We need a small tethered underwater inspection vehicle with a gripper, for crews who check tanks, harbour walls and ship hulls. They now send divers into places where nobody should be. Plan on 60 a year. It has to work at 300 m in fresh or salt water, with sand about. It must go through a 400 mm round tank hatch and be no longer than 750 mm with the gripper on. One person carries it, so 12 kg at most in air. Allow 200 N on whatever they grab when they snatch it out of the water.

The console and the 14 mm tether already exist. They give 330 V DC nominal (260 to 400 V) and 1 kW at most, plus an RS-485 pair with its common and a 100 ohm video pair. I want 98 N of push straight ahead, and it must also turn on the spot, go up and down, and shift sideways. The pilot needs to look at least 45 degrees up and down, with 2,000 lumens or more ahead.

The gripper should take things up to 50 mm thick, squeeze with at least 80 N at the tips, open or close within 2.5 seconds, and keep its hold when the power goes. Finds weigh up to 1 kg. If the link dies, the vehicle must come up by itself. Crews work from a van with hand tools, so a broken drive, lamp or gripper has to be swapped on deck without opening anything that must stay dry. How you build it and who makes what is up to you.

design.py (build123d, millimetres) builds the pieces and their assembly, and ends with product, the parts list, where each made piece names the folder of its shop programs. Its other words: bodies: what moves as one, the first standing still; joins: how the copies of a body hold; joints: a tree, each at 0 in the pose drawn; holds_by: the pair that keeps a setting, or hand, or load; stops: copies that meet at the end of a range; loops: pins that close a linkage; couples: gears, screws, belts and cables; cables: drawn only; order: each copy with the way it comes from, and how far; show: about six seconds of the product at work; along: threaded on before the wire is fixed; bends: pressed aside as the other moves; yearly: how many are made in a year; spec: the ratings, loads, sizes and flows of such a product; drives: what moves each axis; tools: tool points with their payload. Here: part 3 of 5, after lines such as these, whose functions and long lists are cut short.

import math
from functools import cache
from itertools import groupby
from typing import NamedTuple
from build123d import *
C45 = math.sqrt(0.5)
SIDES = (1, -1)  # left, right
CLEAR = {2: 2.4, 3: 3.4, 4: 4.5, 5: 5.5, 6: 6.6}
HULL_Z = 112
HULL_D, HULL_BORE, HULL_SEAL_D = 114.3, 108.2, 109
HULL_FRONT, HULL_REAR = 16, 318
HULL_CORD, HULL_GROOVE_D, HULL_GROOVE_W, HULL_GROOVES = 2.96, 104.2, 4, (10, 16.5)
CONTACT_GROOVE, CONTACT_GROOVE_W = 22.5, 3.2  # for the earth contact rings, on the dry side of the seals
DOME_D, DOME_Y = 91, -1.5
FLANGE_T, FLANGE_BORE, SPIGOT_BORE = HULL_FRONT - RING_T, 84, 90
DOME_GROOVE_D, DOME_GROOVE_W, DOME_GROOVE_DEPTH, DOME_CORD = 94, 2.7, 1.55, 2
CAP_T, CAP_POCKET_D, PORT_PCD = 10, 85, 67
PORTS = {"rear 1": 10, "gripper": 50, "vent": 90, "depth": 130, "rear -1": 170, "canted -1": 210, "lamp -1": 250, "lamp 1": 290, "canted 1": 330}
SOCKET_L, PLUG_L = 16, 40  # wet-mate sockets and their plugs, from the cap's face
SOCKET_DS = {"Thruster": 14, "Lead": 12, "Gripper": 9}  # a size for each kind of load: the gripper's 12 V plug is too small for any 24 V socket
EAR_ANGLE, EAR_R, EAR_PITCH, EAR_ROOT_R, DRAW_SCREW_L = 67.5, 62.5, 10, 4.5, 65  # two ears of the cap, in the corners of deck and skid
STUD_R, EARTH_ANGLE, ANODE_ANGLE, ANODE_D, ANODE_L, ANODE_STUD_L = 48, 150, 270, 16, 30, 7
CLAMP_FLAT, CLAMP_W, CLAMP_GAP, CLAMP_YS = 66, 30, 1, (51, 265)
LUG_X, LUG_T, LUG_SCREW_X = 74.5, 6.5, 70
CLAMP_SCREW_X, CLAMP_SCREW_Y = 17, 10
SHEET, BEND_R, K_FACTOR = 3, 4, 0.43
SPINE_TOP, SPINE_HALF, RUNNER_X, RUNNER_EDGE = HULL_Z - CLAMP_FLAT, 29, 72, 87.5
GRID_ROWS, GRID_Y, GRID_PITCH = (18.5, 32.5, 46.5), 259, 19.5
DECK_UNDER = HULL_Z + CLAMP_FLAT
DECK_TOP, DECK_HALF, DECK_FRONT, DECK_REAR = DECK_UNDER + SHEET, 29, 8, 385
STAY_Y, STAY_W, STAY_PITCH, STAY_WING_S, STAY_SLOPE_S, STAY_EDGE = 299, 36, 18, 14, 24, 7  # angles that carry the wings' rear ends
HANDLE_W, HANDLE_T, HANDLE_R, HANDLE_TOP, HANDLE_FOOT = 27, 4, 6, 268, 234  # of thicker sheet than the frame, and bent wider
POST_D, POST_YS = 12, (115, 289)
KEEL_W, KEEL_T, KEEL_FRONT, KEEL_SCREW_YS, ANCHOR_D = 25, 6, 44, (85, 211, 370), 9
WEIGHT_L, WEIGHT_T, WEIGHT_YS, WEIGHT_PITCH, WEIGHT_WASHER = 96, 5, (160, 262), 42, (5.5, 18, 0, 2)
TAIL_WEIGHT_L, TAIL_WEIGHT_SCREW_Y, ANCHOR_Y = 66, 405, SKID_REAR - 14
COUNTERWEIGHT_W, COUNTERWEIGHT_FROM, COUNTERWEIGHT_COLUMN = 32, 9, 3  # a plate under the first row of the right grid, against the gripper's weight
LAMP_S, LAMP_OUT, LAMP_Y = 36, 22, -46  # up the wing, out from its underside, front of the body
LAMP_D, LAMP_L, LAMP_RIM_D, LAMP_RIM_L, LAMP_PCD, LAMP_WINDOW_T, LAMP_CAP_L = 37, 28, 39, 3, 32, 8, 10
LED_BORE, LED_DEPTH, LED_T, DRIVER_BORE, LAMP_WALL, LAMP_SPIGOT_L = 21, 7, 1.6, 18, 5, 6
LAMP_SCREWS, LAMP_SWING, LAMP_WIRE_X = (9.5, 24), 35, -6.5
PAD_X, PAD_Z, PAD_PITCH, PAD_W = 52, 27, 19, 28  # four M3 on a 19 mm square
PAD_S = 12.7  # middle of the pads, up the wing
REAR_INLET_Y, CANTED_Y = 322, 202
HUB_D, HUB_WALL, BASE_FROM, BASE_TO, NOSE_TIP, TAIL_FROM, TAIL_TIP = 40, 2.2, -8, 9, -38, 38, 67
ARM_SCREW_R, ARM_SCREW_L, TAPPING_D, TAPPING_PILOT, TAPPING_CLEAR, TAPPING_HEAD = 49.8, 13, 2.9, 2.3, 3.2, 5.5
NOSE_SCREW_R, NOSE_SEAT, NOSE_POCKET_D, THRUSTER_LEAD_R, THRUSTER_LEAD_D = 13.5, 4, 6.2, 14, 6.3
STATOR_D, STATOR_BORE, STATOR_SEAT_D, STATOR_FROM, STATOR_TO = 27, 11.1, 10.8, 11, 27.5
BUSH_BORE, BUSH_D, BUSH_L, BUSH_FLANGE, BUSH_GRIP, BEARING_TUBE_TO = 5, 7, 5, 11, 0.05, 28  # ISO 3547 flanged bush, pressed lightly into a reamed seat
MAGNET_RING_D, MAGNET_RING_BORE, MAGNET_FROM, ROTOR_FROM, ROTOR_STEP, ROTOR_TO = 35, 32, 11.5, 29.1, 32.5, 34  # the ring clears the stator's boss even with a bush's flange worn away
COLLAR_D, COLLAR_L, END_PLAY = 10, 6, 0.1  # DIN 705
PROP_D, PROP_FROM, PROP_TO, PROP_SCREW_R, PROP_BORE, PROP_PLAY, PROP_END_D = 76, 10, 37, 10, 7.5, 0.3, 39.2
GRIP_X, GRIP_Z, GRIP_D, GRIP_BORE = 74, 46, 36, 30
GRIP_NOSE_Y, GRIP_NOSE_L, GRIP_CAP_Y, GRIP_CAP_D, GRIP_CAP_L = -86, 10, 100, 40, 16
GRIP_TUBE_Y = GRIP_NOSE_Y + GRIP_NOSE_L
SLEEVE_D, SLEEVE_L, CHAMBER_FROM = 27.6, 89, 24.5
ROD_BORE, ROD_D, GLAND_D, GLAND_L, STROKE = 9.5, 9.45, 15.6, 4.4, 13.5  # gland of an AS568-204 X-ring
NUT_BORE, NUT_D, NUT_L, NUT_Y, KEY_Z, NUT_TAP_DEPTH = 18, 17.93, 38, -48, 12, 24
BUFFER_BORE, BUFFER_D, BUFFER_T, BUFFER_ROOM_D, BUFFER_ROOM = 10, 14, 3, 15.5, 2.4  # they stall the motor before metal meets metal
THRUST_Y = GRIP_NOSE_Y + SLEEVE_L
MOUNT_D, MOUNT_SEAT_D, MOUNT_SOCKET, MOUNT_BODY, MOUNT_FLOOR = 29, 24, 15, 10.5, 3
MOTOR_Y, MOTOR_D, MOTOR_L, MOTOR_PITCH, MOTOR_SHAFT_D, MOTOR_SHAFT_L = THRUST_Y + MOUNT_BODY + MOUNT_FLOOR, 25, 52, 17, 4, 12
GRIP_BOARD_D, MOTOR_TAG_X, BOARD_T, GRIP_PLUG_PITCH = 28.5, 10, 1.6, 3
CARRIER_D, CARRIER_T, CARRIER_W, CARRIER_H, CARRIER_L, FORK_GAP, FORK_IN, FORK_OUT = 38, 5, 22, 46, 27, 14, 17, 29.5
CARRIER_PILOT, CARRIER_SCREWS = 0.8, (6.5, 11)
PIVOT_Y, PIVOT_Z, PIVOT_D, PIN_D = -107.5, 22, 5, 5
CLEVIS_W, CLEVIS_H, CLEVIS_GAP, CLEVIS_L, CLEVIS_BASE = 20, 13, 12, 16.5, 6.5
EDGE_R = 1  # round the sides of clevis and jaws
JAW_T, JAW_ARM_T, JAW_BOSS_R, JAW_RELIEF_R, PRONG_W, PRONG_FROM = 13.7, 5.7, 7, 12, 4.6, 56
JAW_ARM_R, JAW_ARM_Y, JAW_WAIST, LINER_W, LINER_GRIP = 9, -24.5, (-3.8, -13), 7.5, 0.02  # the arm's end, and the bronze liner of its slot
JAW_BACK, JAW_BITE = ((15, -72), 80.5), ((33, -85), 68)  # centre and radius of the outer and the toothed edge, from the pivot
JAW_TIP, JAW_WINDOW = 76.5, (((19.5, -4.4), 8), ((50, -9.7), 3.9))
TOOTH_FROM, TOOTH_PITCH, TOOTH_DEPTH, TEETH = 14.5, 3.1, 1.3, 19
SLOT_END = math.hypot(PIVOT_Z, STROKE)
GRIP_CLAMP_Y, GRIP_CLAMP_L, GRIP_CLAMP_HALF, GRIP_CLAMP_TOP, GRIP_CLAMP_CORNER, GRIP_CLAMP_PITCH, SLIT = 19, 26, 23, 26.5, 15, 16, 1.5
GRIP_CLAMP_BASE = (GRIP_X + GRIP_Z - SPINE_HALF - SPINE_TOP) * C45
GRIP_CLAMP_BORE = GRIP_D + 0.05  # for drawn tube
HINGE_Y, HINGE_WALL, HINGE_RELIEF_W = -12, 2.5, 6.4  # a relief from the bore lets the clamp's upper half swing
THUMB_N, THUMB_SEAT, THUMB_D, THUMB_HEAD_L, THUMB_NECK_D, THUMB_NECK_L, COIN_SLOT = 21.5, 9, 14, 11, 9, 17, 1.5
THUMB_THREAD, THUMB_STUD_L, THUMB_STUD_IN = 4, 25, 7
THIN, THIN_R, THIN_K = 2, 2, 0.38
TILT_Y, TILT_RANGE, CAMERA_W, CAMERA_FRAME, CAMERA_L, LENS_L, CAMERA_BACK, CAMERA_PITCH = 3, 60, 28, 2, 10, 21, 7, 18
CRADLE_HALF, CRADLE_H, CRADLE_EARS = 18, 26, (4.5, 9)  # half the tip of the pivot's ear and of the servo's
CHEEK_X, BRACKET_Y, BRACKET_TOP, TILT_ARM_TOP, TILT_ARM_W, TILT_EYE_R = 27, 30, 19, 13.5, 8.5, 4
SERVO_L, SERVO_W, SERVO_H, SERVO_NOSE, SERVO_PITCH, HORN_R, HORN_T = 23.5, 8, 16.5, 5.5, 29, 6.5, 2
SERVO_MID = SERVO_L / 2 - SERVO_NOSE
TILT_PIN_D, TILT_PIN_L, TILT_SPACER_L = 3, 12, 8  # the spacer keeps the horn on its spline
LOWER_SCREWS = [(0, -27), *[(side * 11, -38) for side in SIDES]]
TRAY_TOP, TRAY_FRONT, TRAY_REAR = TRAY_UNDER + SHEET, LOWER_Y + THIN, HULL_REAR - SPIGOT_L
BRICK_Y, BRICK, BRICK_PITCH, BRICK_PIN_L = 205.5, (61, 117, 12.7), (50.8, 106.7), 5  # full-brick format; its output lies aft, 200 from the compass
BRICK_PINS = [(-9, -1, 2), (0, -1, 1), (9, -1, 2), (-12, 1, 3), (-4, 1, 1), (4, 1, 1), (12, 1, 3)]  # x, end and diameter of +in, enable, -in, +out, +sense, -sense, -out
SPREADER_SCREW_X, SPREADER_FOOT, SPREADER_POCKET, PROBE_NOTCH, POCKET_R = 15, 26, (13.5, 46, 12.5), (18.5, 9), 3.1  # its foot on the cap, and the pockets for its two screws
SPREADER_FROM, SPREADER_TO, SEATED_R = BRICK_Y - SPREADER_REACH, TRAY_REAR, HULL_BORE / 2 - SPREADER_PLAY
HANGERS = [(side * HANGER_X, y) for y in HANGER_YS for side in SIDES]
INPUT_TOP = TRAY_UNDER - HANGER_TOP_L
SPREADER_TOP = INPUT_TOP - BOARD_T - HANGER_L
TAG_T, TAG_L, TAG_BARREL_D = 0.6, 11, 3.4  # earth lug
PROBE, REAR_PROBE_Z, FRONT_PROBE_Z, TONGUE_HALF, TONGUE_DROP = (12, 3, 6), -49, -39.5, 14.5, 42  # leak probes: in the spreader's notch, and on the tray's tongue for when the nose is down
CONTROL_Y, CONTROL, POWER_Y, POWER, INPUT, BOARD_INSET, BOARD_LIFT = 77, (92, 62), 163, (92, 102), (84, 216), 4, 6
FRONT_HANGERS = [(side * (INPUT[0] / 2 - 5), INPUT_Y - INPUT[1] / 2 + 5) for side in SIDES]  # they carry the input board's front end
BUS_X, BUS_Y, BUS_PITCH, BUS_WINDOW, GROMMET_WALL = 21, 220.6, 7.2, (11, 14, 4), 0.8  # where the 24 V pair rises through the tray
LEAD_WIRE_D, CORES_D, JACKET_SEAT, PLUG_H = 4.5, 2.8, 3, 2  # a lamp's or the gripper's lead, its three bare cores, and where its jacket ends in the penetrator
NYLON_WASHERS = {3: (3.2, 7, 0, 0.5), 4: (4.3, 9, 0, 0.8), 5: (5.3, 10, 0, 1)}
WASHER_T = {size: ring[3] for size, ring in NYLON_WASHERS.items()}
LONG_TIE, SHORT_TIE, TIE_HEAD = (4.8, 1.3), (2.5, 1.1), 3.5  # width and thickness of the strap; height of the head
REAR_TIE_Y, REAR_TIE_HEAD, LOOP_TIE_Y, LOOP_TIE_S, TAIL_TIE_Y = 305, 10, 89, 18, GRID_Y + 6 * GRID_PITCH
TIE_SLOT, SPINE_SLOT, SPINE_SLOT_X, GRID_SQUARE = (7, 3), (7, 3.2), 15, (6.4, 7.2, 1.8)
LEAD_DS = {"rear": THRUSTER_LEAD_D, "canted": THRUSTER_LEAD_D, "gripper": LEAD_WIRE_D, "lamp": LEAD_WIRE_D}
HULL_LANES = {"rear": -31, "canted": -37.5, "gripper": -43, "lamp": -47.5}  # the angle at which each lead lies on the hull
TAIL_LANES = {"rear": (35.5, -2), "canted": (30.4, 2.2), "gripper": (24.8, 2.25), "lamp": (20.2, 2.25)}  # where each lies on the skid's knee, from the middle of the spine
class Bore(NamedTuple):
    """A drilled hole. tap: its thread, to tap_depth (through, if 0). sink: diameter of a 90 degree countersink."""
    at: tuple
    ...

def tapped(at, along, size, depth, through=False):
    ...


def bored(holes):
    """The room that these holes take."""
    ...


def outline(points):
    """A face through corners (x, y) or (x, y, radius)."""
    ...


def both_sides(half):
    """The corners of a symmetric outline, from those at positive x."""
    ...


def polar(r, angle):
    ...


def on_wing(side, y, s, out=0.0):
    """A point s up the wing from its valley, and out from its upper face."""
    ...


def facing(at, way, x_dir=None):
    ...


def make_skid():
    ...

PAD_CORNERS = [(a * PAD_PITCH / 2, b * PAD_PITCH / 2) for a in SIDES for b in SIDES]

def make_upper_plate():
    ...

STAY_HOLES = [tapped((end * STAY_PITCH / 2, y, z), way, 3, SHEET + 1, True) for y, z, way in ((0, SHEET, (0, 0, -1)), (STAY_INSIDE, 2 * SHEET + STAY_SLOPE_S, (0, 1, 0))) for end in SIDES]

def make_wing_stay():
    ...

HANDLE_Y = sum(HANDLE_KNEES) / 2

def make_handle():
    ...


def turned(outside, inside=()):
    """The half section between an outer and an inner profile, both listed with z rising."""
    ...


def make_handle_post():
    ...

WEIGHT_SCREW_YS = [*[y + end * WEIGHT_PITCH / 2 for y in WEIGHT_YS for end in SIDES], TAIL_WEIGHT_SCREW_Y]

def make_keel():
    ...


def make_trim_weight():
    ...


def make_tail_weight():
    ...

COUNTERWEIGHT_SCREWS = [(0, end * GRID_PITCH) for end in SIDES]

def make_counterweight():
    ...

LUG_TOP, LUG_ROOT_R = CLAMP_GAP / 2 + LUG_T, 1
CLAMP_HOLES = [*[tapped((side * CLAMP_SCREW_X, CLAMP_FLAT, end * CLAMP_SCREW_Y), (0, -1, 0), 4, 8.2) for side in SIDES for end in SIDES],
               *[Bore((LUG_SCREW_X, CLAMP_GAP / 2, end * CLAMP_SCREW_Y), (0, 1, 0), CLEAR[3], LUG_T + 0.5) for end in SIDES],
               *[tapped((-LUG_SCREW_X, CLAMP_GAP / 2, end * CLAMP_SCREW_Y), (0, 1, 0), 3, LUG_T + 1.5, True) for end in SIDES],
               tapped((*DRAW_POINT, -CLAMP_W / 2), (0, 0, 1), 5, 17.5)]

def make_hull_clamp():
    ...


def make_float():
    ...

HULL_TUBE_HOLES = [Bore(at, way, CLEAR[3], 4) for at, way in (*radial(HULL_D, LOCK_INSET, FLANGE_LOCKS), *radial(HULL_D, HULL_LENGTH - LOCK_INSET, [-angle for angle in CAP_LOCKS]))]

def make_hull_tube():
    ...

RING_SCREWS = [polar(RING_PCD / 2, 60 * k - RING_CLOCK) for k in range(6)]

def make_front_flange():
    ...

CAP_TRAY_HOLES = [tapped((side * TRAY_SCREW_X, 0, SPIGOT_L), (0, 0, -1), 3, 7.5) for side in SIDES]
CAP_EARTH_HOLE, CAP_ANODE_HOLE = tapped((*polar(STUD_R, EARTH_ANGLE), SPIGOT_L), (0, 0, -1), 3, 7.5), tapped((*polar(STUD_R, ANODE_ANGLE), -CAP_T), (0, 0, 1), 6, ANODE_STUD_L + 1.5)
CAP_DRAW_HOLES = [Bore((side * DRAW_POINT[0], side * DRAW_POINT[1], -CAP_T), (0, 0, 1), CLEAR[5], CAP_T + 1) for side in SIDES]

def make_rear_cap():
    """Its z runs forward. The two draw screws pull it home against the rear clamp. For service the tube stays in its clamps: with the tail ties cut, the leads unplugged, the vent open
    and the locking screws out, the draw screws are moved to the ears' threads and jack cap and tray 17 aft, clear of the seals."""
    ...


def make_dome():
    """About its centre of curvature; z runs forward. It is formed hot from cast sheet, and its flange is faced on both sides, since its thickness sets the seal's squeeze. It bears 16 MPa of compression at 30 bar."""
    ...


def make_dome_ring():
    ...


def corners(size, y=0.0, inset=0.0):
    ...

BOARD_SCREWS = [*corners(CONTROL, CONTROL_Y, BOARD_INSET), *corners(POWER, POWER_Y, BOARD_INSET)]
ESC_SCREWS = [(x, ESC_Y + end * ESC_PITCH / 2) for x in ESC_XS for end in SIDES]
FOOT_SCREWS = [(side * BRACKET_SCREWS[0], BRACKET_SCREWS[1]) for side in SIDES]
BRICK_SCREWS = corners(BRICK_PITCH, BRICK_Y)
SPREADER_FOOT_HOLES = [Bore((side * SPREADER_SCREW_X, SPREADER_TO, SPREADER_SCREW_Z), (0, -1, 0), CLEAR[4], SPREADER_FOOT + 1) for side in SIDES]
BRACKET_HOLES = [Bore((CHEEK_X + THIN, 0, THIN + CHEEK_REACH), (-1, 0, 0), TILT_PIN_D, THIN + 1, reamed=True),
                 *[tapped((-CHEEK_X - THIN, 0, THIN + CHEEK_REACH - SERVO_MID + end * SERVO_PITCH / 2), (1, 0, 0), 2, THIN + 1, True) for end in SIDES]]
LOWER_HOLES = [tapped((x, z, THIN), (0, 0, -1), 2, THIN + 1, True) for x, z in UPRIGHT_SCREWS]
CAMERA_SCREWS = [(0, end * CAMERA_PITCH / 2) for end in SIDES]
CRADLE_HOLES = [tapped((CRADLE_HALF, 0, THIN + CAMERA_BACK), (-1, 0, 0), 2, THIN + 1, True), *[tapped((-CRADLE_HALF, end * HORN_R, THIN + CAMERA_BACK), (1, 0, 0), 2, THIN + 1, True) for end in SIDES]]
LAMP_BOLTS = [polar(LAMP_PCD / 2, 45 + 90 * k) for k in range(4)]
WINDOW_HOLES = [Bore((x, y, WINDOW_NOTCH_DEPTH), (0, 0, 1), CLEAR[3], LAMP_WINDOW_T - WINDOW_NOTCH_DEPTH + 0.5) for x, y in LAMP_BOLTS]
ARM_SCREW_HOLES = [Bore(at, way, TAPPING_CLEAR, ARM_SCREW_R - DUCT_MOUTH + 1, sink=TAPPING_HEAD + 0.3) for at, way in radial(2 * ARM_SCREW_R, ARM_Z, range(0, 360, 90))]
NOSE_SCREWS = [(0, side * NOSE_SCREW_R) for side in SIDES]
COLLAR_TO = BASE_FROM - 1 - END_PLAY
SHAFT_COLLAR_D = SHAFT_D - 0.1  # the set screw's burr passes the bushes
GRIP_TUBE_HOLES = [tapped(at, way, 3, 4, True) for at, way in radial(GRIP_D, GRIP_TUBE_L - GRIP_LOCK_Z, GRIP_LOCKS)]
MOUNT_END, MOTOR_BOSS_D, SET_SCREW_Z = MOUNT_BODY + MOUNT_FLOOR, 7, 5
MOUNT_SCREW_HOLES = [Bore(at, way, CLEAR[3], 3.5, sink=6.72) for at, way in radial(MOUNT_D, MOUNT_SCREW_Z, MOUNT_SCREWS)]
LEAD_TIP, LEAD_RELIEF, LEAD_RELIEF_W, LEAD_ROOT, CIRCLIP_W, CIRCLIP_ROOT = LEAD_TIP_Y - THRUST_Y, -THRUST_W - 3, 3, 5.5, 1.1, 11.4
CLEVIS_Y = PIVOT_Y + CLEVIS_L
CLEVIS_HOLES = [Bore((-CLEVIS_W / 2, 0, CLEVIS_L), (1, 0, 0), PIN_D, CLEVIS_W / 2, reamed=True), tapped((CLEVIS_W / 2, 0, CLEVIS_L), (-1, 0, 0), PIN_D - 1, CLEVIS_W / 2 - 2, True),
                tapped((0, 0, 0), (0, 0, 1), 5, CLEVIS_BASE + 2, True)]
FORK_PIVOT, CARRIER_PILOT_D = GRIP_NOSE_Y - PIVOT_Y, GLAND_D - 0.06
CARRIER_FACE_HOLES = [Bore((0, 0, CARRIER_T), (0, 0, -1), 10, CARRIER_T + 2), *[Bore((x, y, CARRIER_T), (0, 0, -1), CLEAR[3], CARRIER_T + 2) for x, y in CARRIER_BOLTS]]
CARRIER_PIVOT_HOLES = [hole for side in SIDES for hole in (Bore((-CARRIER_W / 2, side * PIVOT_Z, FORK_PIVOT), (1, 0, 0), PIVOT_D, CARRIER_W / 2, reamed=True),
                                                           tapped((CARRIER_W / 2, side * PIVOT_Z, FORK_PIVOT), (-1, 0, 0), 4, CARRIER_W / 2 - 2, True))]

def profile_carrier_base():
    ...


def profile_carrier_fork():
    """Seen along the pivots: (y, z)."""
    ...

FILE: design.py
def make_jaw_carrier():
    """Its z runs forward from the nose."""
    with BuildPart() as carrier:
        extrude(profile_carrier_base(), CARRIER_T)
        with BuildSketch(Plane.XY.offset(CARRIER_T)):
            with GridLocations((CARRIER_W + FORK_GAP) / 2, FORK_IN + FORK_OUT + 1, 2, 2):
                Rectangle((CARRIER_W - FORK_GAP) / 2, FORK_OUT + 1 - FORK_IN)
            add(profile_carrier_base(), mode=Mode.INTERSECT)
        extrude(amount=CARRIER_L - CARRIER_T)
        Cylinder(CARRIER_PILOT_D / 2, 2 * CARRIER_PILOT)
        with Locations((0, 0, CARRIER_T)):
            Cylinder(BUFFER_ROOM_D / 2, 2 * BUFFER_ROOM, mode=Mode.SUBTRACT)
        extrude(Plane.YZ * profile_carrier_fork(), CARRIER_D, both=True, mode=Mode.INTERSECT)
        add(bored([*CARRIER_FACE_HOLES, *CARRIER_PIVOT_HOLES]), mode=Mode.SUBTRACT)
    return carrier.part


def on_arc(arc, x):
    (cx, cy), r = arc
    return x, cy + math.sqrt(r * r - (x - cx) ** 2)


JAW_HEEL, ARM_UNDER, SLOT_W, PRONG_GAP = 10, 0.1, PIN_D + 0.1, PRONG_W + 0.4
ARM_TOP = ARM_UNDER + JAW_ARM_T
SLOT_ENDS = ((0, 0.1 - PIVOT_Z), (0, -0.1 - SLOT_END))
TOOTH_ROOTS = [(x, y + TOOTH_DEPTH) for x, y in (on_arc(JAW_BITE, TOOTH_FROM + k * TOOTH_PITCH) for k in range(TEETH))]


def profile_jaw():
    """About the pivot: x toward the tip, y away from the rod."""
    arm = [Vector(0, JAW_ARM_Y) + polar(JAW_ARM_R, angle) for angle in (-15, -90, 150)]
    with BuildSketch() as jaw:
        with BuildLine():
            ThreePointArc((0, JAW_BOSS_R), on_arc(JAW_BACK, JAW_TIP / 2), on_arc(JAW_BACK, JAW_TIP))
            Line(on_arc(JAW_BACK, JAW_TIP), on_arc(JAW_BITE, JAW_TIP - 1))
            ThreePointArc(on_arc(JAW_BITE, JAW_TIP - 1), on_arc(JAW_BITE, JAW_TIP / 2), on_arc(JAW_BITE, JAW_HEEL))
            Line(on_arc(JAW_BITE, JAW_HEEL), arm[0])
            ThreePointArc(*arm)
            Polyline(arm[-1], JAW_WAIST, polar(JAW_BOSS_R, 200))
            ThreePointArc(polar(JAW_BOSS_R, 200), polar(JAW_BOSS_R, 140), (0, JAW_BOSS_R))
        make_face()
        fillet(jaw.vertices().sort_by(Axis.X)[-2:], 2)
        fillet(jaw.vertices().sort_by_distance(JAW_WAIST)[0], 8)
        fillet(jaw.vertices().sort_by_distance(on_arc(JAW_BITE, JAW_HEEL))[0], 4)
    return jaw.face()


def profile_jaw_window():
    (heel, heel_r), (toe, toe_r) = JAW_WINDOW
    rim = lambda centre, r, angle: Vector(*centre) + Vector(*polar(r, angle))
    with BuildSketch() as window:
        with BuildLine():
            ThreePointArc(rim(heel, heel_r, 87), (36, 1.2), rim(toe, toe_r, 64))
            ThreePointArc(rim(toe, toe_r, 64), rim(toe, toe_r, -15), rim(toe, toe_r, -100))
            ThreePointArc(rim(toe, toe_r, -100), (35, -12.1), rim(heel, heel_r, -84))
            ThreePointArc(rim(heel, heel_r, -84), rim(heel, heel_r, 180), rim(heel, heel_r, 87))
        make_face()
        fillet(window.vertices(), 3)
    return window.face()


def profile_jaw_relief():
    """Where the jaw is thinned to its arm, to clear the clevis and the other arm."""
    with BuildSketch() as relief:
        with Locations((0, -PIVOT_Z)):
            Circle(JAW_RELIEF_R)
            Rectangle(JAW_RELIEF_R, 2 * JAW_RELIEF_R, align=(Align.MAX, Align.CENTER))
    return relief.face()


def profile_prong_relief():
    """What the lower jaw's two prongs sweep beside the upper jaw's one."""
    (cx, cy), r = JAW_BITE
    with BuildSketch() as relief:
        with Locations((PRONG_FROM - 3, -PIVOT_Z)):
            Rectangle(JAW_TIP - PRONG_FROM + 8, 32, align=(Align.MIN, Align.CENTER))
        with Locations((cx, -2 * PIVOT_Z - cy)):
            Circle(r - 0.4, mode=Mode.SUBTRACT)
    return relief.face()


JAW_PIVOT = Bore((0, 0, JAW_T / 2), (0, 0, -1), PIVOT_D + 0.1, JAW_T + 1, reamed=True)


def make_jaw(middle_prong):
    with BuildPart() as jaw:
        extrude(profile_jaw(), JAW_T / 2, both=True, dir=(0, 0, 1))
        extrude(profile_jaw_window(), JAW_T, both=True, mode=Mode.SUBTRACT)
        fillet(jaw.faces().filter_by(Axis.Z).edges(), EDGE_R)
        for z, way in ((ARM_TOP, 1), (ARM_UNDER, -1)):
            extrude(Pos(0, 0, z) * profile_jaw_relief(), JAW_T, dir=(0, 0, way), mode=Mode.SUBTRACT)
        with BuildSketch():
            SlotArc(Edge.make_line(*SLOT_ENDS), LINER_W)
            for x, y in TOOTH_ROOTS:
                add(outline([(x, y), (x - 5, y - 5), (x + 5, y - 5)]))
        extrude(amount=JAW_T, both=True, mode=Mode.SUBTRACT)
        if middle_prong:
            for way in SIDES:
                extrude(Pos(0, 0, way * PRONG_W / 2) * profile_prong_relief(), JAW_T, dir=(0, 0, way), mode=Mode.SUBTRACT)
        else:
            with Locations((PRONG_FROM, 0, 0)):
                Box(JAW_TIP, 4 * PIVOT_Z, PRONG_GAP, align=(Align.MIN, Align.CENTER, Align.CENTER), mode=Mode.SUBTRACT)
        add(bored([JAW_PIVOT]), mode=Mode.SUBTRACT)
    return jaw.part


def make_upper_jaw():
    return make_jaw(True)


def make_lower_jaw():
    return make_jaw(False)

def make_slot_liner():
    """Pressed into a jaw's arm, and shut in by the clevis."""
    with BuildPart() as liner:
        with BuildSketch(Plane.XY.offset(ARM_UNDER)):
            SlotArc(Edge.make_line(*SLOT_ENDS), LINER_W + LINER_GRIP)
            SlotArc(Edge.make_line(*SLOT_ENDS), SLOT_W, mode=Mode.SUBTRACT)
        extrude(amount=JAW_ARM_T)
    return liner.part


THUMB_SPOT_D = 10
GRIP_CLAMP_FEET = [tapped((end * GRIP_CLAMP_PITCH / 2, -GRIP_CLAMP_BASE, 0), (0, 1, 0), 5, 10.3) for end in SIDES]
THUMB_HOLES = [Bore((-THUMB_SEAT, THUMB_N, 0), (1, 0, 0), CLEAR[THUMB_THREAD], THUMB_SEAT - 0.7), tapped((0, THUMB_N, 0), (1, 0, 0), THUMB_THREAD, 18, True)]


def profile_gripper_clamp():
    """About the gripper's axis: x down the skid's side, y away from it."""
    return outline(both_sides([(GRIP_CLAMP_HALF, -GRIP_CLAMP_BASE, 1), (GRIP_CLAMP_HALF, GRIP_CLAMP_TOP - GRIP_CLAMP_CORNER), (GRIP_CLAMP_HALF - GRIP_CLAMP_CORNER, GRIP_CLAMP_TOP)]))


HINGE_RELIEF = [(HINGE_WALL + HINGE_RELIEF_W / 2 - GRIP_CLAMP_HALF, HINGE_Y), polar(GRIP_D / 2 - HINGE_RELIEF_W, 215)]


def make_gripper_clamp():
    with BuildPart() as clamp:
        extrude(profile_gripper_clamp(), GRIP_CLAMP_L / 2, both=True)
        Cylinder(GRIP_CLAMP_BORE / 2, GRIP_CLAMP_L, mode=Mode.SUBTRACT)
        with BuildSketch():
            SlotArc(Edge.make_line(*HINGE_RELIEF), HINGE_RELIEF_W)
        extrude(amount=GRIP_CLAMP_L, both=True, mode=Mode.SUBTRACT)
        Box(SLIT, GRIP_CLAMP_TOP, GRIP_CLAMP_L, align=(Align.CENTER, Align.MIN, Align.CENTER), mode=Mode.SUBTRACT)
        with Locations(facing((-THUMB_SEAT, THUMB_N, 0), (-1, 0, 0))):
            Cylinder(THUMB_SPOT_D / 2, GRIP_CLAMP_HALF, align=(Align.CENTER, Align.CENTER, Align.MIN), mode=Mode.SUBTRACT)
        add(bored([*GRIP_CLAMP_FEET, *THUMB_HOLES]), mode=Mode.SUBTRACT)
    return clamp.part


THUMB_TOP = THUMB_NECK_L + THUMB_HEAD_L
THUMB_OUTSIDE = [(THUMB_NECK_D - 0.6, 0), (THUMB_NECK_D, 0.3), (THUMB_NECK_D, THUMB_NECK_L), (THUMB_D - 1.6, THUMB_NECK_L), (THUMB_D, THUMB_NECK_L + 0.8), (THUMB_D, THUMB_TOP - 0.8), (THUMB_D - 1.6, THUMB_TOP)]
THUMB_STUD_HOLE = tapped((0, 0, 0), (0, 0, 1), THUMB_THREAD, THUMB_STUD_IN + 1.5)


def make_thumbscrew():
    """Its head is knurled, and slotted for a coin. Its stainless stud is bonded in and runs greased: 0.45 N m from the fingers give 500 N, of which 70 shut the bore's play."""
    with BuildPart() as screw:
        revolve(turned(THUMB_OUTSIDE), Axis.Z)
        with Locations((0, 0, THUMB_TOP)):
            Box(THUMB_D, COIN_SLOT, 2 * COIN_SLOT, mode=Mode.SUBTRACT)
        add(bored([THUMB_STUD_HOLE]), mode=Mode.SUBTRACT)
    return screw.part


MOTOR_TAG_D = 1.5


def make_gripper_board():
    """Soldered on the motor's two tags."""
    with BuildPart() as board:
        with BuildSketch():
            Circle(GRIP_BOARD_D / 2)
            with Locations(*[(side * MOTOR_TAG_X, 0) for side in SIDES]):
                Circle(MOTOR_TAG_D / 2 + 0.1, mode=Mode.SUBTRACT)
        extrude(amount=BOARD_T)
    return board.part


# ---- Bought parts. A screw's origin is under its head, or on top of a countersunk one, its shank points to -z

HEADS = {"socket": {2: (3.8, 2, 1.5), 3: (5.5, 3, 2.5), 4: (7, 4, 3), 5: (8.5, 5, 4)}, "button": {3: (5.7, 1.65, 2), 4: (7.6, 2.2, 2.5), 5: (9.5, 2.75, 3), 6: (10.5, 3.3, 4)}, "shoulder": {3: (5, 2, 2), 4: (7, 3, 2.5), 5: (8, 3, 3)}}
SHOULDER_THREAD_L, JAW_PIVOT_L, CLEVIS_PIN_L = {3: 3, 4: 4, 5: 4}, (CARRIER_W + FORK_GAP) / 2, (CLEVIS_W + CLEVIS_GAP) / 2


def hexagon(across, z0, z1):
    return Solid.extrude(outline([polar(across / math.sqrt(3), 60 * k) for k in range(6)]).moved(Pos(0, 0, z0)), (0, 0, z1 - z0))


def shank(size, length, top=0):
    return [(0.77 * size, -length), (size, 0.12 * size - length), (size, top)]


def make_socket_screw(size, length):
    d, h, key = HEADS["socket"][size]
    with BuildPart() as screw:
        revolve(turned([*shank(size, length), (d, 0), (d, 0.9 * h), (0.91 * d, h)]), Axis.Z)
        add(hexagon(key, 0.45 * h, h), mode=Mode.SUBTRACT)
    return screw.part


def make_button_screw(size, length):
    d, h, key = HEADS["button"][size]
    with BuildPart() as screw:
        revolve(turned([*shank(size, length), (d, 0), (d, 0.15 * h), (0.8 * d, 0.78 * h, h), (1.2 * key, h)]), Axis.Z)
        add(hexagon(key, 0.4 * h, h), mode=Mode.SUBTRACT)
    return screw.part


def make_countersunk_screw(size, length):
    with BuildPart() as screw:
        revolve(turned([*shank(size, length, -0.62 * size), (2.24 * size, 0)]), Axis.Z)
        add(hexagon(0.6 * size, -0.4 * size, 0), mode=Mode.SUBTRACT)
    return screw.part


def make_tapping_screw(length):
    with BuildPart() as screw:
        revolve(turned([(0.6, -length), (2.9, 2.3 - length), (2.9, 0), (5.5, 0), (5.5, 1.4), (3.6, 2.4)]), Axis.Z)
        with Locations(Pos(0, 0, 2.4), Pos(0, 0, 2.4) * Rot(0, 0, 90)):
            Box(3, 0.7, 2.6, mode=Mode.SUBTRACT)
    return screw.part


def make_flush_tapping_screw(length):
    with BuildPart() as screw:
        revolve(turned([(0.6, -length), (TAPPING_D, 2.3 - length), (TAPPING_D, (TAPPING_D - TAPPING_HEAD) / 2 - 0.15), (TAPPING_HEAD, -0.15), (TAPPING_HEAD, 0)]), Axis.Z)
        with Locations(Pos(), Rot(0, 0, 90)):
            Box(3, 0.7, 2.2, mode=Mode.SUBTRACT)
    return screw.part


def make_set_screw(size, length):
    with BuildPart() as screw:
        revolve(turned(shank(size, length)), Axis.Z)
        add(hexagon(size / 2, -0.4 * size, 0), mode=Mode.SUBTRACT)
    return screw.part


def make_shoulder_screw(d, length):
    head, h, key = HEADS["shoulder"][d]
    with BuildPart() as screw:
        revolve(turned([*shank(d - 1, length + SHOULDER_THREAD_L[d], -length), (d - 0.04, -length), (d - 0.04, 0), (head, 0), (head, h - 0.4), (head - 0.8, h)]), Axis.Z)
        add(hexagon(key, 0.4 * h, h), mode=Mode.SUBTRACT)
    return screw.part


def make_lock_nut():
    with BuildPart() as nut:
        add(hexagon(10, 0, 5.2))
        revolve(turned([(9.4, 0), (9.4, 6.3), (8, 7)]), Axis.Z)
        Cylinder(3, 2 * 7, mode=Mode.SUBTRACT)
    return nut.part


def make_ring(bore, d, z0, z1):
    with BuildPart() as ring:
        revolve(turned([(d, z0), (d, z1)], [(bore, z0), (bore, z1)]), Axis.Z)
    return ring.part


def make_o_ring(bore, cord):
    with BuildPart() as ring:
        Torus((bore + cord) / 2, cord / 2)
    return ring.part


def make_contact_ring():
    """A canted coil that is welded into an endless garter, 3% smaller than its groove: it holds itself there as an O-ring does. Its turns are left off"""
    return make_o_ring(HULL_GROOVE_D, (HULL_SEAL_D - HULL_GROOVE_D) / 2)


def make_x_ring():
    with BuildPart() as ring:
        with BuildSketch(Plane.XZ):
            with Locations(((ROD_D + GLAND_D) / 4, 0)):
                with GridLocations(1.6, 1.8, 2, 2):
                    Circle(0.95)
                Rectangle(1.6, 1.8)
        revolve(axis=Axis.Z)
    return ring.part


SPACERS = {3: (5.5, 5.2)}  # across flats, depth of the thread


def make_spacer(size, length):
    across, depth = SPACERS[size]
    with BuildPart() as spacer:
        add(hexagon(across, 0, length))
        revolve(turned(shank(size, 6)), Axis.Z)
        with Locations((0, 0, length)):
            Cylinder(size / 2, 2 * depth, mode=Mode.SUBTRACT)
    return spacer.part


def make_fitting(size, reach, across, cap_d, length):
    """Socket, plug or sensor: a thread, a hexagon with a face seal under it, and a round end."""
    with BuildPart() as fitting:
        add(hexagon(across, 0, 6))
        revolve(turned([*shank(size, reach), (cap_d, 0), (cap_d, length - 1.5), (cap_d - 3, length)]), Axis.Z)
    return fitting.part


def make_small_penetrator():
    """The jacket ends, sealed, in its body; only the three cores pass its shank."""
    with BuildPart() as penetrator:
        add(make_fitting(6, 8, 11, 9.5, 13))
        Cylinder(CORES_D / 2 + 0.1, 2 * 13, mode=Mode.SUBTRACT)
        with Locations((0, 0, JACKET_SEAT)):
            Cylinder(LEAD_WIRE_D / 2 + 0.05, 13, align=(Align.CENTER, Align.CENTER, Align.MIN), mode=Mode.SUBTRACT)
    return penetrator.part


def make_socket(kind):
    return make_fitting(10, CAP_T, 16, SOCKET_DS[kind], SOCKET_L)


def make_cable_plug(kind, cable_d):
    """With the sleeve that locks it on its socket."""
    d = SOCKET_DS[kind]
    with BuildPart() as plug:
        revolve(turned([(d + 2.5, 7), (d + 3.5, 7.5), (d + 3.5, 21.5), (d + 2.5, 22), (d - 1, 22), (d - 1, 32), (cable_d + 2, PLUG_L)], [(d, 7), (d, SOCKET_L), (0, SOCKET_L), (0, PLUG_L)]), Axis.Z)
    return plug.part


def taut(circles, lift):
    """The face inside a string that is drawn tight round these circles (x, y, r), and lies this far off them."""
    rim = lambda circle, angle: Vector(*circle[:2]) + polar(circle[2] + lift, angle)
    touched = [circle for circle, _ in groupby(max(circles, key=lambda c: rim(c, angle).dot(Vector(*polar(1, angle)))) for angle in range(1, 362))][:-1]
    spans = [(a, b, math.degrees(math.atan2(b[1] - a[1], b[0] - a[0]) - math.acos((a[2] - b[2]) / math.dist(a[:2], b[:2])))) for a, b in zip(touched, [*touched[1:], touched[0]])]
    edges = []
    for (a, b, start), (_, _, end) in zip(spans, [*spans[1:], spans[0]]):
        edges.append(Edge.make_line(rim(a, start), rim(b, start)))
        if b[2] + lift:
            edges.append(Edge.make_three_point_arc(*[rim(b, start + part * ((end - start) % 360)) for part in (0, 0.5, 1)]))
    return Face(Wire(edges))


def make_cable_tie(size, held, head, way):
    """Drawn tight round the circles that it holds, with its tail cut off. Its head stands at this point of the strap, and faces this angle."""
    width, thick = size
    with BuildPart() as tie:
        with BuildSketch():
            add(taut(held, thick))
            add(taut(held, 0), mode=Mode.SUBTRACT)
        extrude(amount=width / 2, both=True)
        with Locations(Pos(*head) * Rot(0, 0, way) * Pos(thick / 2, 0)):
            Box(TIE_HEAD, width + 1.5, width + 2, align=(Align.MIN, Align.CENTER, Align.CENTER))
    return tie.part


def in_lane(kind, lift=0.0):
    """The middle of a lead that lies along the hull's left side, from the hull's axis."""
    return polar((HULL_D + LEAD_DS[kind]) / 2 + lift, HULL_LANES[kind])


def make_hull_tie(kinds, head):
    """Round the hull and these leads on both sides of it; the gripper's is on the left alone."""
    leads = [(side * x, z, LEAD_DS[kind] / 2) for kind in kinds for x, z in [in_lane(kind)] for side in SIDES if side > 0 or kind != "gripper"]
    return make_cable_tie(LONG_TIE, [(0, 0, HULL_D / 2), *leads], polar(HULL_D / 2, head), head)


def make_loop_tie():
    """Through two slots in the upper plate's slope, about the gripper's lead under it; y points down from the plate."""
    r = LEAD_WIRE_D / 2
    return make_cable_tie(SHORT_TIE, [(0, 0, r), *[(side * r, -r - SHEET, 0) for side in SIDES]], (r, 0.7), 0)


def make_tail_tie():
    """Round the skid's knee and the leads on it, through the spine's slot and the grid's first hole; from the middle of the spine."""
    s = GRID_ROWS[0] - GRID_SQUARE[0] / 2
    edges = [(TAIL_LANES["lamp"][0] - LEAD_WIRE_D / 2, -SHEET, 0), *[(SPINE_HALF + (s - under) * C45, -(s + under) * C45, 0) for under in (SHEET, 0)]]
    chord = Vector(edges[1]) - Vector(edges[0])
    return make_cable_tie(SHORT_TIE, [*edges, *[(*at, LEAD_DS[kind] / 2) for kind, at in TAIL_LANES.items()]], Vector(edges[0]) + chord / 2, math.degrees(math.atan2(-chord.X, chord.Y)))


def make_anode():
    with BuildPart() as anode:
        revolve(turned([*shank(6, ANODE_STUD_L), (ANODE_D, 0), (ANODE_D, ANODE_L - 1), (ANODE_D - 2, ANODE_L)]), Axis.Z)
    return anode.part


def make_leak_probe():
    with BuildPart() as probe:
        Box(*PROBE, align=(Align.CENTER, Align.MIN, Align.CENTER))
    return probe.part


def make_grommet():
    width, length, r = BUS_WINDOW
    with BuildPart() as grommet:
        for lip, z, height in ((GROMMET_WALL, -GROMMET_WALL, GROMMET_WALL), (0, 0, SHEET), (GROMMET_WALL, SHEET, GROMMET_WALL)):
            with BuildSketch(Plane.XY.offset(z)):
                RectangleRounded(width + 2 * lip, length + 2 * lip, r + lip)
                RectangleRounded(width - 2 * GROMMET_WALL, length - 2 * GROMMET_WALL, r - GROMMET_WALL, mode=Mode.SUBTRACT)
            extrude(amount=height)
    return grommet.part


def make_tether_socket():
    with BuildPart() as socket:
        add(hexagon(22, 0, 8))
        revolve(turned([*shank(16, CAP_T + 2), (19, 0), (19, 12), (25, 12), (25, 32), (23, 33)], [(0, -CAP_T - 2), (0, 20), (16, 20), (16, 33)]), Axis.Z)
        with Locations((0, 0, 20)):
            with PolarLocations(5, 8):
                Cylinder(0.9, 9, align=(Align.CENTER, Align.CENTER, Align.MIN))
    return socket.part


def make_stator():
    """Nine wound teeth, potted, with the boss that its lead leaves."""
    middle, length = (STATOR_FROM + STATOR_TO) / 2, STATOR_TO - STATOR_FROM
    with BuildPart() as stator:
        with Locations((0, 0, middle)):
            Cylinder(STATOR_D / 2, length - 4)
            Cylinder(STATOR_D / 2 - 1.2, length - 4, mode=Mode.SUBTRACT)
            with PolarLocations(STATOR_D / 2, 9, 20):
                Box(4, 1.4, length, mode=Mode.SUBTRACT)
            Cylinder(7.6, length)
            with PolarLocations(9.6, 9):
                Box(5.8, 4.6, length)
            Cylinder(STATOR_BORE / 2, length, mode=Mode.SUBTRACT)
        with Locations((10.2, 0, BASE_TO)):
            Box(4, 4, 5)
        with Locations((THRUSTER_LEAD_R - 1, 0, BASE_TO - 1)):
            Cylinder(4, 4)
    return stator.part


def make_magnet_ring():
    with BuildPart() as ring:
        revolve(turned([(MAGNET_RING_D, MAGNET_FROM), (MAGNET_RING_D, ROTOR_STEP)], [(MAGNET_RING_BORE, MAGNET_FROM), (MAGNET_RING_BORE, ROTOR_STEP)]), Axis.Z)
        with Locations((0, 0, (STATOR_FROM + STATOR_TO) / 2)):
            with PolarLocations(STATOR_D / 2 + 1.7, 12):
                Box(2.4, 5.6, STATOR_TO - STATOR_FROM - 2)
    return ring.part


def make_bush():
    with BuildPart() as bush:
        revolve(turned([(BUSH_D + BUSH_GRIP, 1 - BUSH_L), (BUSH_D + BUSH_GRIP, 0), (BUSH_FLANGE, 0), (BUSH_FLANGE, 1)], [(BUSH_BORE, 1 - BUSH_L), (BUSH_BORE, 1)]), Axis.Z)
    return bush.part


def make_collar():
    with BuildPart() as collar:
        Cylinder(COLLAR_D / 2, COLLAR_L)
        Cylinder(BUSH_BORE / 2, COLLAR_L, mode=Mode.SUBTRACT)
        with Locations((COLLAR_D / 2, 0, 0)):
            Cylinder(1.5, COLLAR_D, rotation=(0, 90, 0), mode=Mode.SUBTRACT)
    return collar.part


def make_gearmotor():
    """Its z runs aft from the mounting face."""
    with BuildPart() as motor:
        revolve(turned([(MOTOR_BOSS_D, -2.5), (MOTOR_BOSS_D, 0), (MOTOR_D, 0), (MOTOR_D, 21), (MOTOR_D - 0.6, 21), (MOTOR_D - 0.6, MOTOR_L)],
                       [(MOTOR_SHAFT_D + 0.05, -2.5), (MOTOR_SHAFT_D + 0.05, 6), (0, 6), (0, MOTOR_L)]), Axis.Z)
        with Locations(*[(0, side * MOTOR_PITCH / 2, 0) for side in SIDES]):
            Cylinder(1.5, 2 * 6, mode=Mode.SUBTRACT)
        with Locations(*[(side * MOTOR_TAG_X, 0, MOTOR_L) for side in SIDES]):
            Cylinder(1.5, 2 * 2)
            Cylinder(MOTOR_TAG_D / 2, 2 * 4.5)
    return motor.part


def make_gearmotor_shaft():
    with BuildPart() as shaft:
        revolve(turned([(MOTOR_SHAFT_D - 0.6, -MOTOR_SHAFT_L), (MOTOR_SHAFT_D - 0.02, 0.3 - MOTOR_SHAFT_L), (MOTOR_SHAFT_D - 0.02, 5.9)]), Axis.Z)
        with Locations((1.5, 0, -3)):
            Box(2, 4, MOTOR_SHAFT_L, align=(Align.MIN, Align.CENTER, Align.MAX), mode=Mode.SUBTRACT)
    return shaft.part


def make_ring_lug():
    with BuildPart() as lug:
        with BuildSketch():
            Circle(3.25)
            Rectangle(TAG_BARREL_D, TAG_L, align=(Align.CENTER, Align.MIN))
            Circle(1.6, mode=Mode.SUBTRACT)
        extrude(amount=TAG_T)
        with BuildSketch(Plane.XZ.offset(-TAG_L)), Locations((0, TAG_BARREL_D / 2 + 0.2)):
            Circle(TAG_BARREL_D / 2)
        extrude(amount=5)
    return lug.part


def make_circlip():
    with BuildPart() as clip:
        revolve(turned([(14, 0), (14, 1)], [(CIRCLIP_ROOT, 0), (CIRCLIP_ROOT, 1)]), Axis.Z)
        Box(10, 1.5, 4, align=(Align.MIN, Align.CENTER, Align.CENTER), mode=Mode.SUBTRACT)
    return clip.part


SERVO_TOP = CRADLE_HALF + 4.5


def make_servo():
    """Its z runs outward along the tilt axis, x aft."""
    with BuildPart() as servo:
        with Locations((SERVO_MID, 0, SERVO_TOP)):
            Box(SERVO_L, SERVO_W, SERVO_H, align=(Align.CENTER, Align.CENTER, Align.MIN))
        with BuildSketch(Plane.XY.offset(CHEEK_X + THIN)):
            with Locations((SERVO_MID, 0)):
                RectangleRounded(SERVO_PITCH + 4.5, SERVO_W, 2)
                with GridLocations(SERVO_PITCH, 0, 2, 1):
                    Circle(1.1, mode=Mode.SUBTRACT)
        extrude(amount=1.5)
        Cylinder(2.03, 2 * (SERVO_TOP + 6), mode=Mode.SUBTRACT)
    return servo.part


def make_servo_spline():
    with BuildPart() as spline:
        revolve(turned([(4, CRADLE_HALF + 0.5), (4, SERVO_TOP + 5.9)]), Axis.Z)
    return spline.part


def make_servo_horn():
    with BuildPart() as horn:
        with BuildSketch(Plane.XY.offset(CRADLE_HALF)):
            SlotCenterToCenter(2 * HORN_R, 5, rotation=90)
            with GridLocations(0, 2 * HORN_R, 1, 2):
                Circle(1.1, mode=Mode.SUBTRACT)
        extrude(amount=HORN_T)
        revolve(turned([(7, CRADLE_HALF), (7, SERVO_TOP - 0.2)]), Axis.Z)
        revolve(turned([(4, CRADLE_HALF + 0.5), (4, SERVO_TOP)]), Axis.Z, mode=Mode.SUBTRACT)
    return horn.part


def make_camera_frame():
    with BuildPart() as frame:
        with BuildSketch():
            RectangleRounded(CAMERA_W, CAMERA_W, 1.5)
            Rectangle(CAMERA_W - 2 * CAMERA_FRAME, CAMERA_W - 2 * CAMERA_FRAME, mode=Mode.SUBTRACT)
        extrude(amount=CAMERA_L)
    return frame.part


def make_camera():
    """A board camera with an M12 lens, sold in its square frame."""
    board = CAMERA_L - CAMERA_FRAME
    with BuildPart() as camera:
        Box(CAMERA_W - 2 * CAMERA_FRAME, CAMERA_W - 2 * CAMERA_FRAME, board, align=(Align.CENTER, Align.CENTER, Align.MIN))
        revolve(turned([(15, board), (15, LENS_L - 8), (12, LENS_L - 8), (12, LENS_L - 5), (14, LENS_L - 5), (14, LENS_L)], [(0, board), (0, LENS_L - 0.4), (7, LENS_L - 1), (11, LENS_L)]), Axis.Z)
        with Locations(*CAMERA_SCREWS):
            Cylinder(1, 2 * 5, mode=Mode.SUBTRACT)
    return camera.part


def make_led():
    with BuildPart() as led:
        Cylinder(10, LED_T, align=(Align.CENTER, Align.CENTER, Align.MAX))
        Cylinder(4.2, LED_T + 1.2, align=(Align.CENTER, Align.CENTER, Align.MAX))
        with Locations((LAMP_WIRE_X, 0, 0)):
            Cylinder(1.2, 2 * LED_T, mode=Mode.SUBTRACT)
    return led.part


def make_lamp_driver():
    with BuildPart() as driver:
        Cylinder(DRIVER_BORE / 2 - 0.5, 7, align=(Align.CENTER, Align.CENTER, Align.MIN))
    return driver.part


def make_brick():
    with BuildPart() as brick:
        with BuildSketch():
            RectangleRounded(*BRICK[:2], 3)
            with Locations(*corners(BRICK_PITCH)):
                Circle(CLEAR[3] / 2, mode=Mode.SUBTRACT)
        extrude(amount=BRICK[2])
        for x, end, d in BRICK_PINS:
            with Locations((x, end * BRICK_PITCH[1] / 2, BRICK[2])):
                Cylinder(d / 2, 2 * BRICK_PIN_L)
    return brick.part


def make_lugged_case(size, pitch):
    """A potted unit with a mounting lug at each end."""
    with BuildPart() as case:
        with BuildSketch():
            SlotCenterToCenter(pitch, 7, rotation=90)
            with GridLocations(0, pitch, 1, 2):
                Circle(CLEAR[3] / 2, mode=Mode.SUBTRACT)
        extrude(amount=2)
        with BuildSketch():
            RectangleRounded(*size[:2], 1.5)
        extrude(amount=size[2])
    return case.part


# ---- Where everything lies

AFT, FORWARD, DOWN, OUTWARD = Rot(-90, 0, 0), Rot(90, 0, 0), Rot(180, 0, 0), Rot(0, 90, 0)
AXIS = Pos(0, 0, HULL_Z)
FLANGE, REAR_CAP = AXIS * Pos(0, HULL_FRONT, 0) * AFT, AXIS * Pos(0, HULL_REAR, 0) * FORWARD
CLAMPS = [AXIS * Pos(0, y, 0) * Rot(0, turn, 0) * FORWARD for turn in (180, 0) for y in CLAMP_YS]
LOWER_PLATE = AXIS * Pos(0, TRAY_FRONT, 0) * FORWARD
BRACKET, CRADLE = AXIS * Pos(0, BRACKET_Y, 0) * FORWARD, AXIS * Pos(0, TILT_Y + CAMERA_BACK + THIN, 0) * FORWARD
SERVO = facing((0, TILT_Y, HULL_Z), (-1, 0, 0), (0, 1, 0))
BOARD_Z, KEEL_Z = HULL_Z + TRAY_TOP + BOARD_LIFT, SPINE_TOP - SHEET - KEEL_T
STAYS = [facing(on_wing(side, STAY_Y, STAY_WING_S, 2 * SHEET), (-side, 0, 1), (0, side, 0)) for side in SIDES]
COUNTERWEIGHT = facing((-SPINE_HALF - (GRID_ROWS[0] - SHEET) * C45, GRID_Y + COUNTERWEIGHT_COLUMN * GRID_PITCH, SPINE_TOP - (GRID_ROWS[0] + SHEET) * C45), (1, 0, -1), (1, 0, 1))
LAMPS = [facing(on_wing(side, LAMP_Y, LAMP_S, SHEET + LAMP_OUT), (0, 1, 0), (-side, 0, 1)) for side in SIDES]
WINDOWS = [lamp * Pos(0, 0, -LAMP_WINDOW_T) for lamp in LAMPS]
DUCTS = [*[facing(on_wing(side, REAR_INLET_Y, PAD_S, SHEET + PAD_X), (0, 1, 0), (-side, 0, 1)) for side in SIDES],
         *[facing(on_wing(side, CANTED_Y, PAD_S - PAD_Z, SHEET + PAD_X), (side, 0, 1), (-side, 0, 1)) for side in SIDES]]
MOTORS = [duct * Rot(0, 0, turn) for duct, turn in zip(DUCTS, (0, 0, 180, 180))]
THRUSTERS = ["left drive", "right drive", "left lift", "right lift"]
PROPELLERS = ["Right hand propeller-1", "Left hand propeller-1", "Left hand propeller-2", "Right hand propeller-2"]
GRIP_CLAMP = facing((GRIP_X, GRIP_CLAMP_Y, GRIP_Z), (0, -1, 0), (1, 0, -1))
JAWS = [facing((GRIP_X, PIVOT_Y, GRIP_Z + way * PIVOT_Z), (-way, 0, 0), (0, -1, 0)) for way in SIDES]
EARTH_STUD = REAR_CAP * Pos(CAP_EARTH_HOLE.at) * Rot(0, 0, EARTH_ANGLE + 90)
FRONT_PROBE, REAR_PROBE = (0, TRAY_FRONT + SHEET, HULL_Z + FRONT_PROBE_Z), (0, SPREADER_TO - PROBE_NOTCH[1], HULL_Z + REAR_PROBE_Z)
LOOP_TIE = facing(on_wing(1, LOOP_TIE_Y, -SHEET - LEAD_WIRE_D / 2, -LOOP_TIE_S), (0, 1, 0), (1, 0, -1))
SOCKET_PORTS = {"Thruster": [f"{kind} {side}" for kind in ("rear", "canted") for side in SIDES], "Lead": ["lamp 1", "lamp -1"], "Gripper": ["gripper"]}


def grip(y, way=AFT):
    return Pos(GRIP_X, y, GRIP_Z) * way


def port(name):
    return REAR_CAP * Pos(*polar(PORT_PCD / 2, PORTS[name]), -CAP_T) * DOWN


def seated(frames, holes, above=0.0):
    """Screws that stand in these holes of each frame, their heads above the mouth."""
    return [frame * facing(Vector(h.at) - Vector(h.along) * above, -Vector(h.along)) for frame in frames for h in holes]


PLACES = {
    "Ring screw": [AXIS * AFT * Pos(x, y, 0) * DOWN for x, y in RING_SCREWS],
    "Lock screw": seated([FLANGE], HULL_TUBE_HOLES, WASHER_T[3]),
    "Lock screw washer": seated([FLANGE], HULL_TUBE_HOLES),
    "Draw screw": seated([REAR_CAP], CAP_DRAW_HOLES, WASHER_T[5]),
    "Draw screw washer": seated([REAR_CAP], CAP_DRAW_HOLES),
    "Earth lock washer": [EARTH_STUD, *seated([REAR_CAP], CAP_TRAY_HOLES, SHEET)],
    "Counterweight screw": [COUNTERWEIGHT * Pos(x, y, WEIGHT_T) for x, y in COUNTERWEIGHT_SCREWS],
    "Counterweight nut": [COUNTERWEIGHT * Pos(x, y, -SHEET) * DOWN for x, y in COUNTERWEIGHT_SCREWS],
    "Lug screw": [clamp * facing((LUG_SCREW_X, LUG_TOP, end * CLAMP_SCREW_Y), (0, 1, 0)) for clamp in CLAMPS for end in SIDES],
    "Frame screw": seated(CLAMPS, CLAMP_HOLES[:4], SHEET),
    "Stay screw": seated(STAYS, STAY_HOLES, SHEET),
    "Keel screw": [Pos(0, y, SPINE_TOP) for y in KEEL_SCREW_YS],
    "Weight washer": [Pos(0, y, KEEL_Z - WEIGHT_T) * DOWN for y in WEIGHT_SCREW_YS],
    "Weight screw": [Pos(0, y, KEEL_Z - WEIGHT_T - WEIGHT_WASHER[3]) * DOWN for y in WEIGHT_SCREW_YS],
    "Post screw": [*[Pos(0, y, DECK_UNDER) * DOWN for y in POST_YS], *[Pos(0, y, HANDLE_FOOT + HANDLE_T + 1.6) for y in POST_YS]],
    "Tray screw": seated([REAR_CAP], CAP_TRAY_HOLES, SHEET + TAG_T),
    "Hanger screw": [AXIS * Pos(x, y, TRAY_TOP) for x, y in HANGERS],
    "Brick screw": [AXIS * Pos(x, y, SPREADER_TOP + BRICK[2]) for x, y in BRICK_SCREWS],
    "Spreader screw": [place * DOWN for place in seated([AXIS], SPREADER_FOOT_HOLES, -SPREADER_FOOT)],
    "Front hanger screw": [AXIS * Pos(x, y, INPUT_TOP - BOARD_T) * DOWN for x, y in FRONT_HANGERS],
    "Controller screw": [AXIS * Pos(x, y, TRAY_TOP + 2) for x, y in ESC_SCREWS],

    "Board screw": [Pos(x, y, BOARD_Z + BOARD_T) for x, y in BOARD_SCREWS],
    "Bracket screw": [AXIS * Pos(x, y, TRAY_TOP + THIN) for x, y in FOOT_SCREWS],
    "Lower plate screw": [LOWER_PLATE * Pos(x, z, THIN) for x, z in LOWER_SCREWS],
    "Upright screw": seated([LOWER_PLATE], LOWER_HOLES, THIN),
    "Camera screw": [CRADLE * Pos(x, y, 0) * DOWN for x, y in CAMERA_SCREWS],
    "Horn screw": seated([CRADLE], CRADLE_HOLES[1:], HORN_T),
    "Servo screw": seated([BRACKET], BRACKET_HOLES[1:], 1.5),
    "Tilt pivot": seated([BRACKET], BRACKET_HOLES[:1], CRADLE_HALF + TILT_PIN_L - CHEEK_X - THIN),
    "Window screw": seated(WINDOWS, WINDOW_HOLES, WASHER_T[3]),
    "Window washer": seated(WINDOWS, WINDOW_HOLES),
    "Lamp cap screw": [lamp * Pos(x, y, LAMP_L + LAMP_CAP_L) for lamp in LAMPS for x, y in LAMP_BOLTS],
    "Lamp screw": [lamp * Pos(LAMP_OUT + SHEET, 0, z) * OUTWARD for lamp in LAMPS for z in LAMP_SCREWS],
    "Pad insert": [duct * Pos(PAD_X, a, PAD_Z + b) * OUTWARD for duct in DUCTS for a, b in PAD_CORNERS],
    "Pad screw": [duct * Pos(PAD_X + SHEET, a, PAD_Z + b) * OUTWARD for duct in DUCTS for a, b in PAD_CORNERS],
    "Arm screw": seated(DUCTS, ARM_SCREW_HOLES),
    "Nose screw": [motor * Pos(x, y, BASE_FROM - NOSE_SEAT) * DOWN for motor in MOTORS for x, y in NOSE_SCREWS],
    "Propeller screw": [motor * Pos(side * PROP_SCREW_R, 0, PROP_TO) for motor in MOTORS for side in SIDES],
    "Bush": [motor * place for motor in MOTORS for place in (Pos(0, 0, BASE_FROM) * DOWN, Pos(0, 0, BEARING_TUBE_TO))],
    "Collar screw": [motor * Pos(SHAFT_COLLAR_D / 2 + 3, 0, COLLAR_TO - COLLAR_L / 2) * OUTWARD for motor in MOTORS],
    "Motor screw": [grip(THRUST_Y) * Pos(0, side * MOTOR_PITCH / 2, MOUNT_BODY) * DOWN for side in SIDES],
    "Shaft screw": [grip(THRUST_Y) * Pos(1.5 + 4, 0, SET_SCREW_Z) * OUTWARD],
    "Key screw": [grip(NUT_Y) * Pos(NUT_D / 2, 0, KEY_Z) * OUTWARD],
    "Carrier screw": seated([grip(GRIP_NOSE_Y, FORWARD)], CARRIER_FACE_HOLES[1:]),
    "Jaw pivot": seated([grip(GRIP_NOSE_Y, FORWARD)], CARRIER_PIVOT_HOLES[::2]),
    "Clevis pin": seated([grip(CLEVIS_Y, FORWARD)], CLEVIS_HOLES[:1]),
    "Thumbscrew": seated([GRIP_CLAMP], THUMB_HOLES[:1], WASHER_T[4]),
    "Thumbscrew stud": seated([GRIP_CLAMP], THUMB_HOLES[:1], WASHER_T[4] + THUMB_STUD_IN),
    "Thumbscrew washer": seated([GRIP_CLAMP], THUMB_HOLES[:1]),
    "Mount screw": seated([grip(THRUST_Y)], MOUNT_SCREW_HOLES),
    "Gripper cap screw": seated([grip(GRIP_TUBE_Y)], GRIP_TUBE_HOLES),
    "Buffer": [grip(GRIP_NOSE_Y - CARRIER_T + BUFFER_ROOM, FORWARD), grip(GRIP_NOSE_Y + CHAMBER_FROM - BUFFER_ROOM)],
    "Clamp screw": seated([GRIP_CLAMP], GRIP_CLAMP_FEET, SHEET),
    **{f"{kind} {half}": [port(name) for name in names] for kind, names in SOCKET_PORTS.items() for half in ("socket", "plug")},
    "Small penetrator": [*[lamp * Pos(0, 0, LAMP_L + LAMP_CAP_L) for lamp in LAMPS], grip(GRIP_CAP_Y + GRIP_CAP_L)],
}


def at_each(places, piece):
    return [place * piece for place in places]


def placed(name, piece):
    return at_each(PLACES[name], piece)


if __name__ == "__main__":
    m2x4, m3x14 = make_socket_screw(2, 4), make_socket_screw(3, 14)
    m3x5, m3x6, m3x8, m3x10 = [make_button_screw(3, length) for length in (5, 6, 8, 10)]
    washers = {size: make_ring(*ring) for size, ring in NYLON_WASHERS.items()}
    assembly = Compound(children=[
        Pos(0, 0, SPINE_TOP - SHEET) * make_skid(),  # Skid-1
        Pos(0, 0, KEEL_Z) * make_keel(),  # Keel-1
        *at_each([Pos(0, y, KEEL_Z - WEIGHT_T) for y in WEIGHT_YS], make_trim_weight()),  # Trim weight
        Pos(0, TAIL_WEIGHT_SCREW_Y, KEEL_Z - WEIGHT_T) * make_tail_weight(),  # Tail weight-1
        COUNTERWEIGHT * make_counterweight(),  # Counterweight-1
        *placed("Counterweight screw", make_button_screw(6, 16)),  # Counterweight screw
        *placed("Counterweight nut", make_lock_nut()),  # Counterweight nut
        *at_each(CLAMPS, make_hull_clamp()),  # Hull clamp
        Pos(0, 0, DECK_UNDER) * make_upper_plate(),  # Upper plate-1
        *at_each(STAYS, make_wing_stay()),  # Wing stay
        *placed("Stay screw", m3x6),  # Stay screw
        *at_each([Pos(0, y, DECK_TOP) for y in POST_YS], make_handle_post()),  # Handle post
        Pos(0, 0, 0) * make_float(),  # Float-1
        Pos(0, HANDLE_Y, HANDLE_TOP - HANDLE_T) * make_handle(),  # Handle-1
        *at_each([Pos(0, y, HANDLE_FOOT + HANDLE_T) for y in POST_YS], make_ring(6.4, 12, 0, 1.6)),  # Handle washer
        *placed("Post screw", make_button_screw(6, 16)),  # Post screw
        *placed("Lug screw", m3x14),  # Lug screw
        *placed("Frame screw", make_button_screw(4, 10)),  # Frame screw
        *placed("Keel screw", make_button_screw(5, 8)),  # Keel screw
        *placed("Weight washer", make_ring(*WEIGHT_WASHER)),  # Weight washer
        *placed("Weight screw", make_button_screw(5, 12)),  # Weight screw
        FLANGE * make_hull_tube(),  # Hull tube-1
        FLANGE * make_front_flange(),  # Front flange-1
        REAR_CAP * make_rear_cap(),  # Rear cap-1
        AXIS * Pos(0, DOME_Y, 0) * FORWARD * make_dome(),  # Dome-1
        AXIS * AFT * make_dome_ring(),  # Dome ring-1
        *at_each([end * Pos(0, 0, z + HULL_GROOVE_W / 2) for end in (FLANGE, REAR_CAP) for z in HULL_GROOVES], make_o_ring(HULL_GROOVE_D, HULL_CORD)),  # Hull seal
        *at_each([end * Pos(0, 0, CONTACT_GROOVE + CONTACT_GROOVE_W / 2) for end in (FLANGE, REAR_CAP)], make_contact_ring()),  # Earth contact ring
        FLANGE * Pos(0, 0, DOME_GROOVE_DEPTH / 2 - FLANGE_T) * make_o_ring(DOME_GROOVE_D - DOME_CORD, DOME_CORD),  # Dome seal-1
        *placed("Ring screw", m3x14),  # Ring screw
        *placed("Lock screw", m3x8),  # Lock screw
        *placed("Lock screw washer", washers[3]),  # Lock screw washer
        *placed("Draw screw", make_socket_screw(5, DRAW_SCREW_L)),  # Draw screw
        *placed("Draw screw washer", washers[5]),  # Draw screw washer
        REAR_CAP * Pos(CAP_ANODE_HOLE.at) * DOWN * make_anode(),  # Anode-1
        *placed("Thruster socket", make_socket("Thruster")),  # Thruster socket
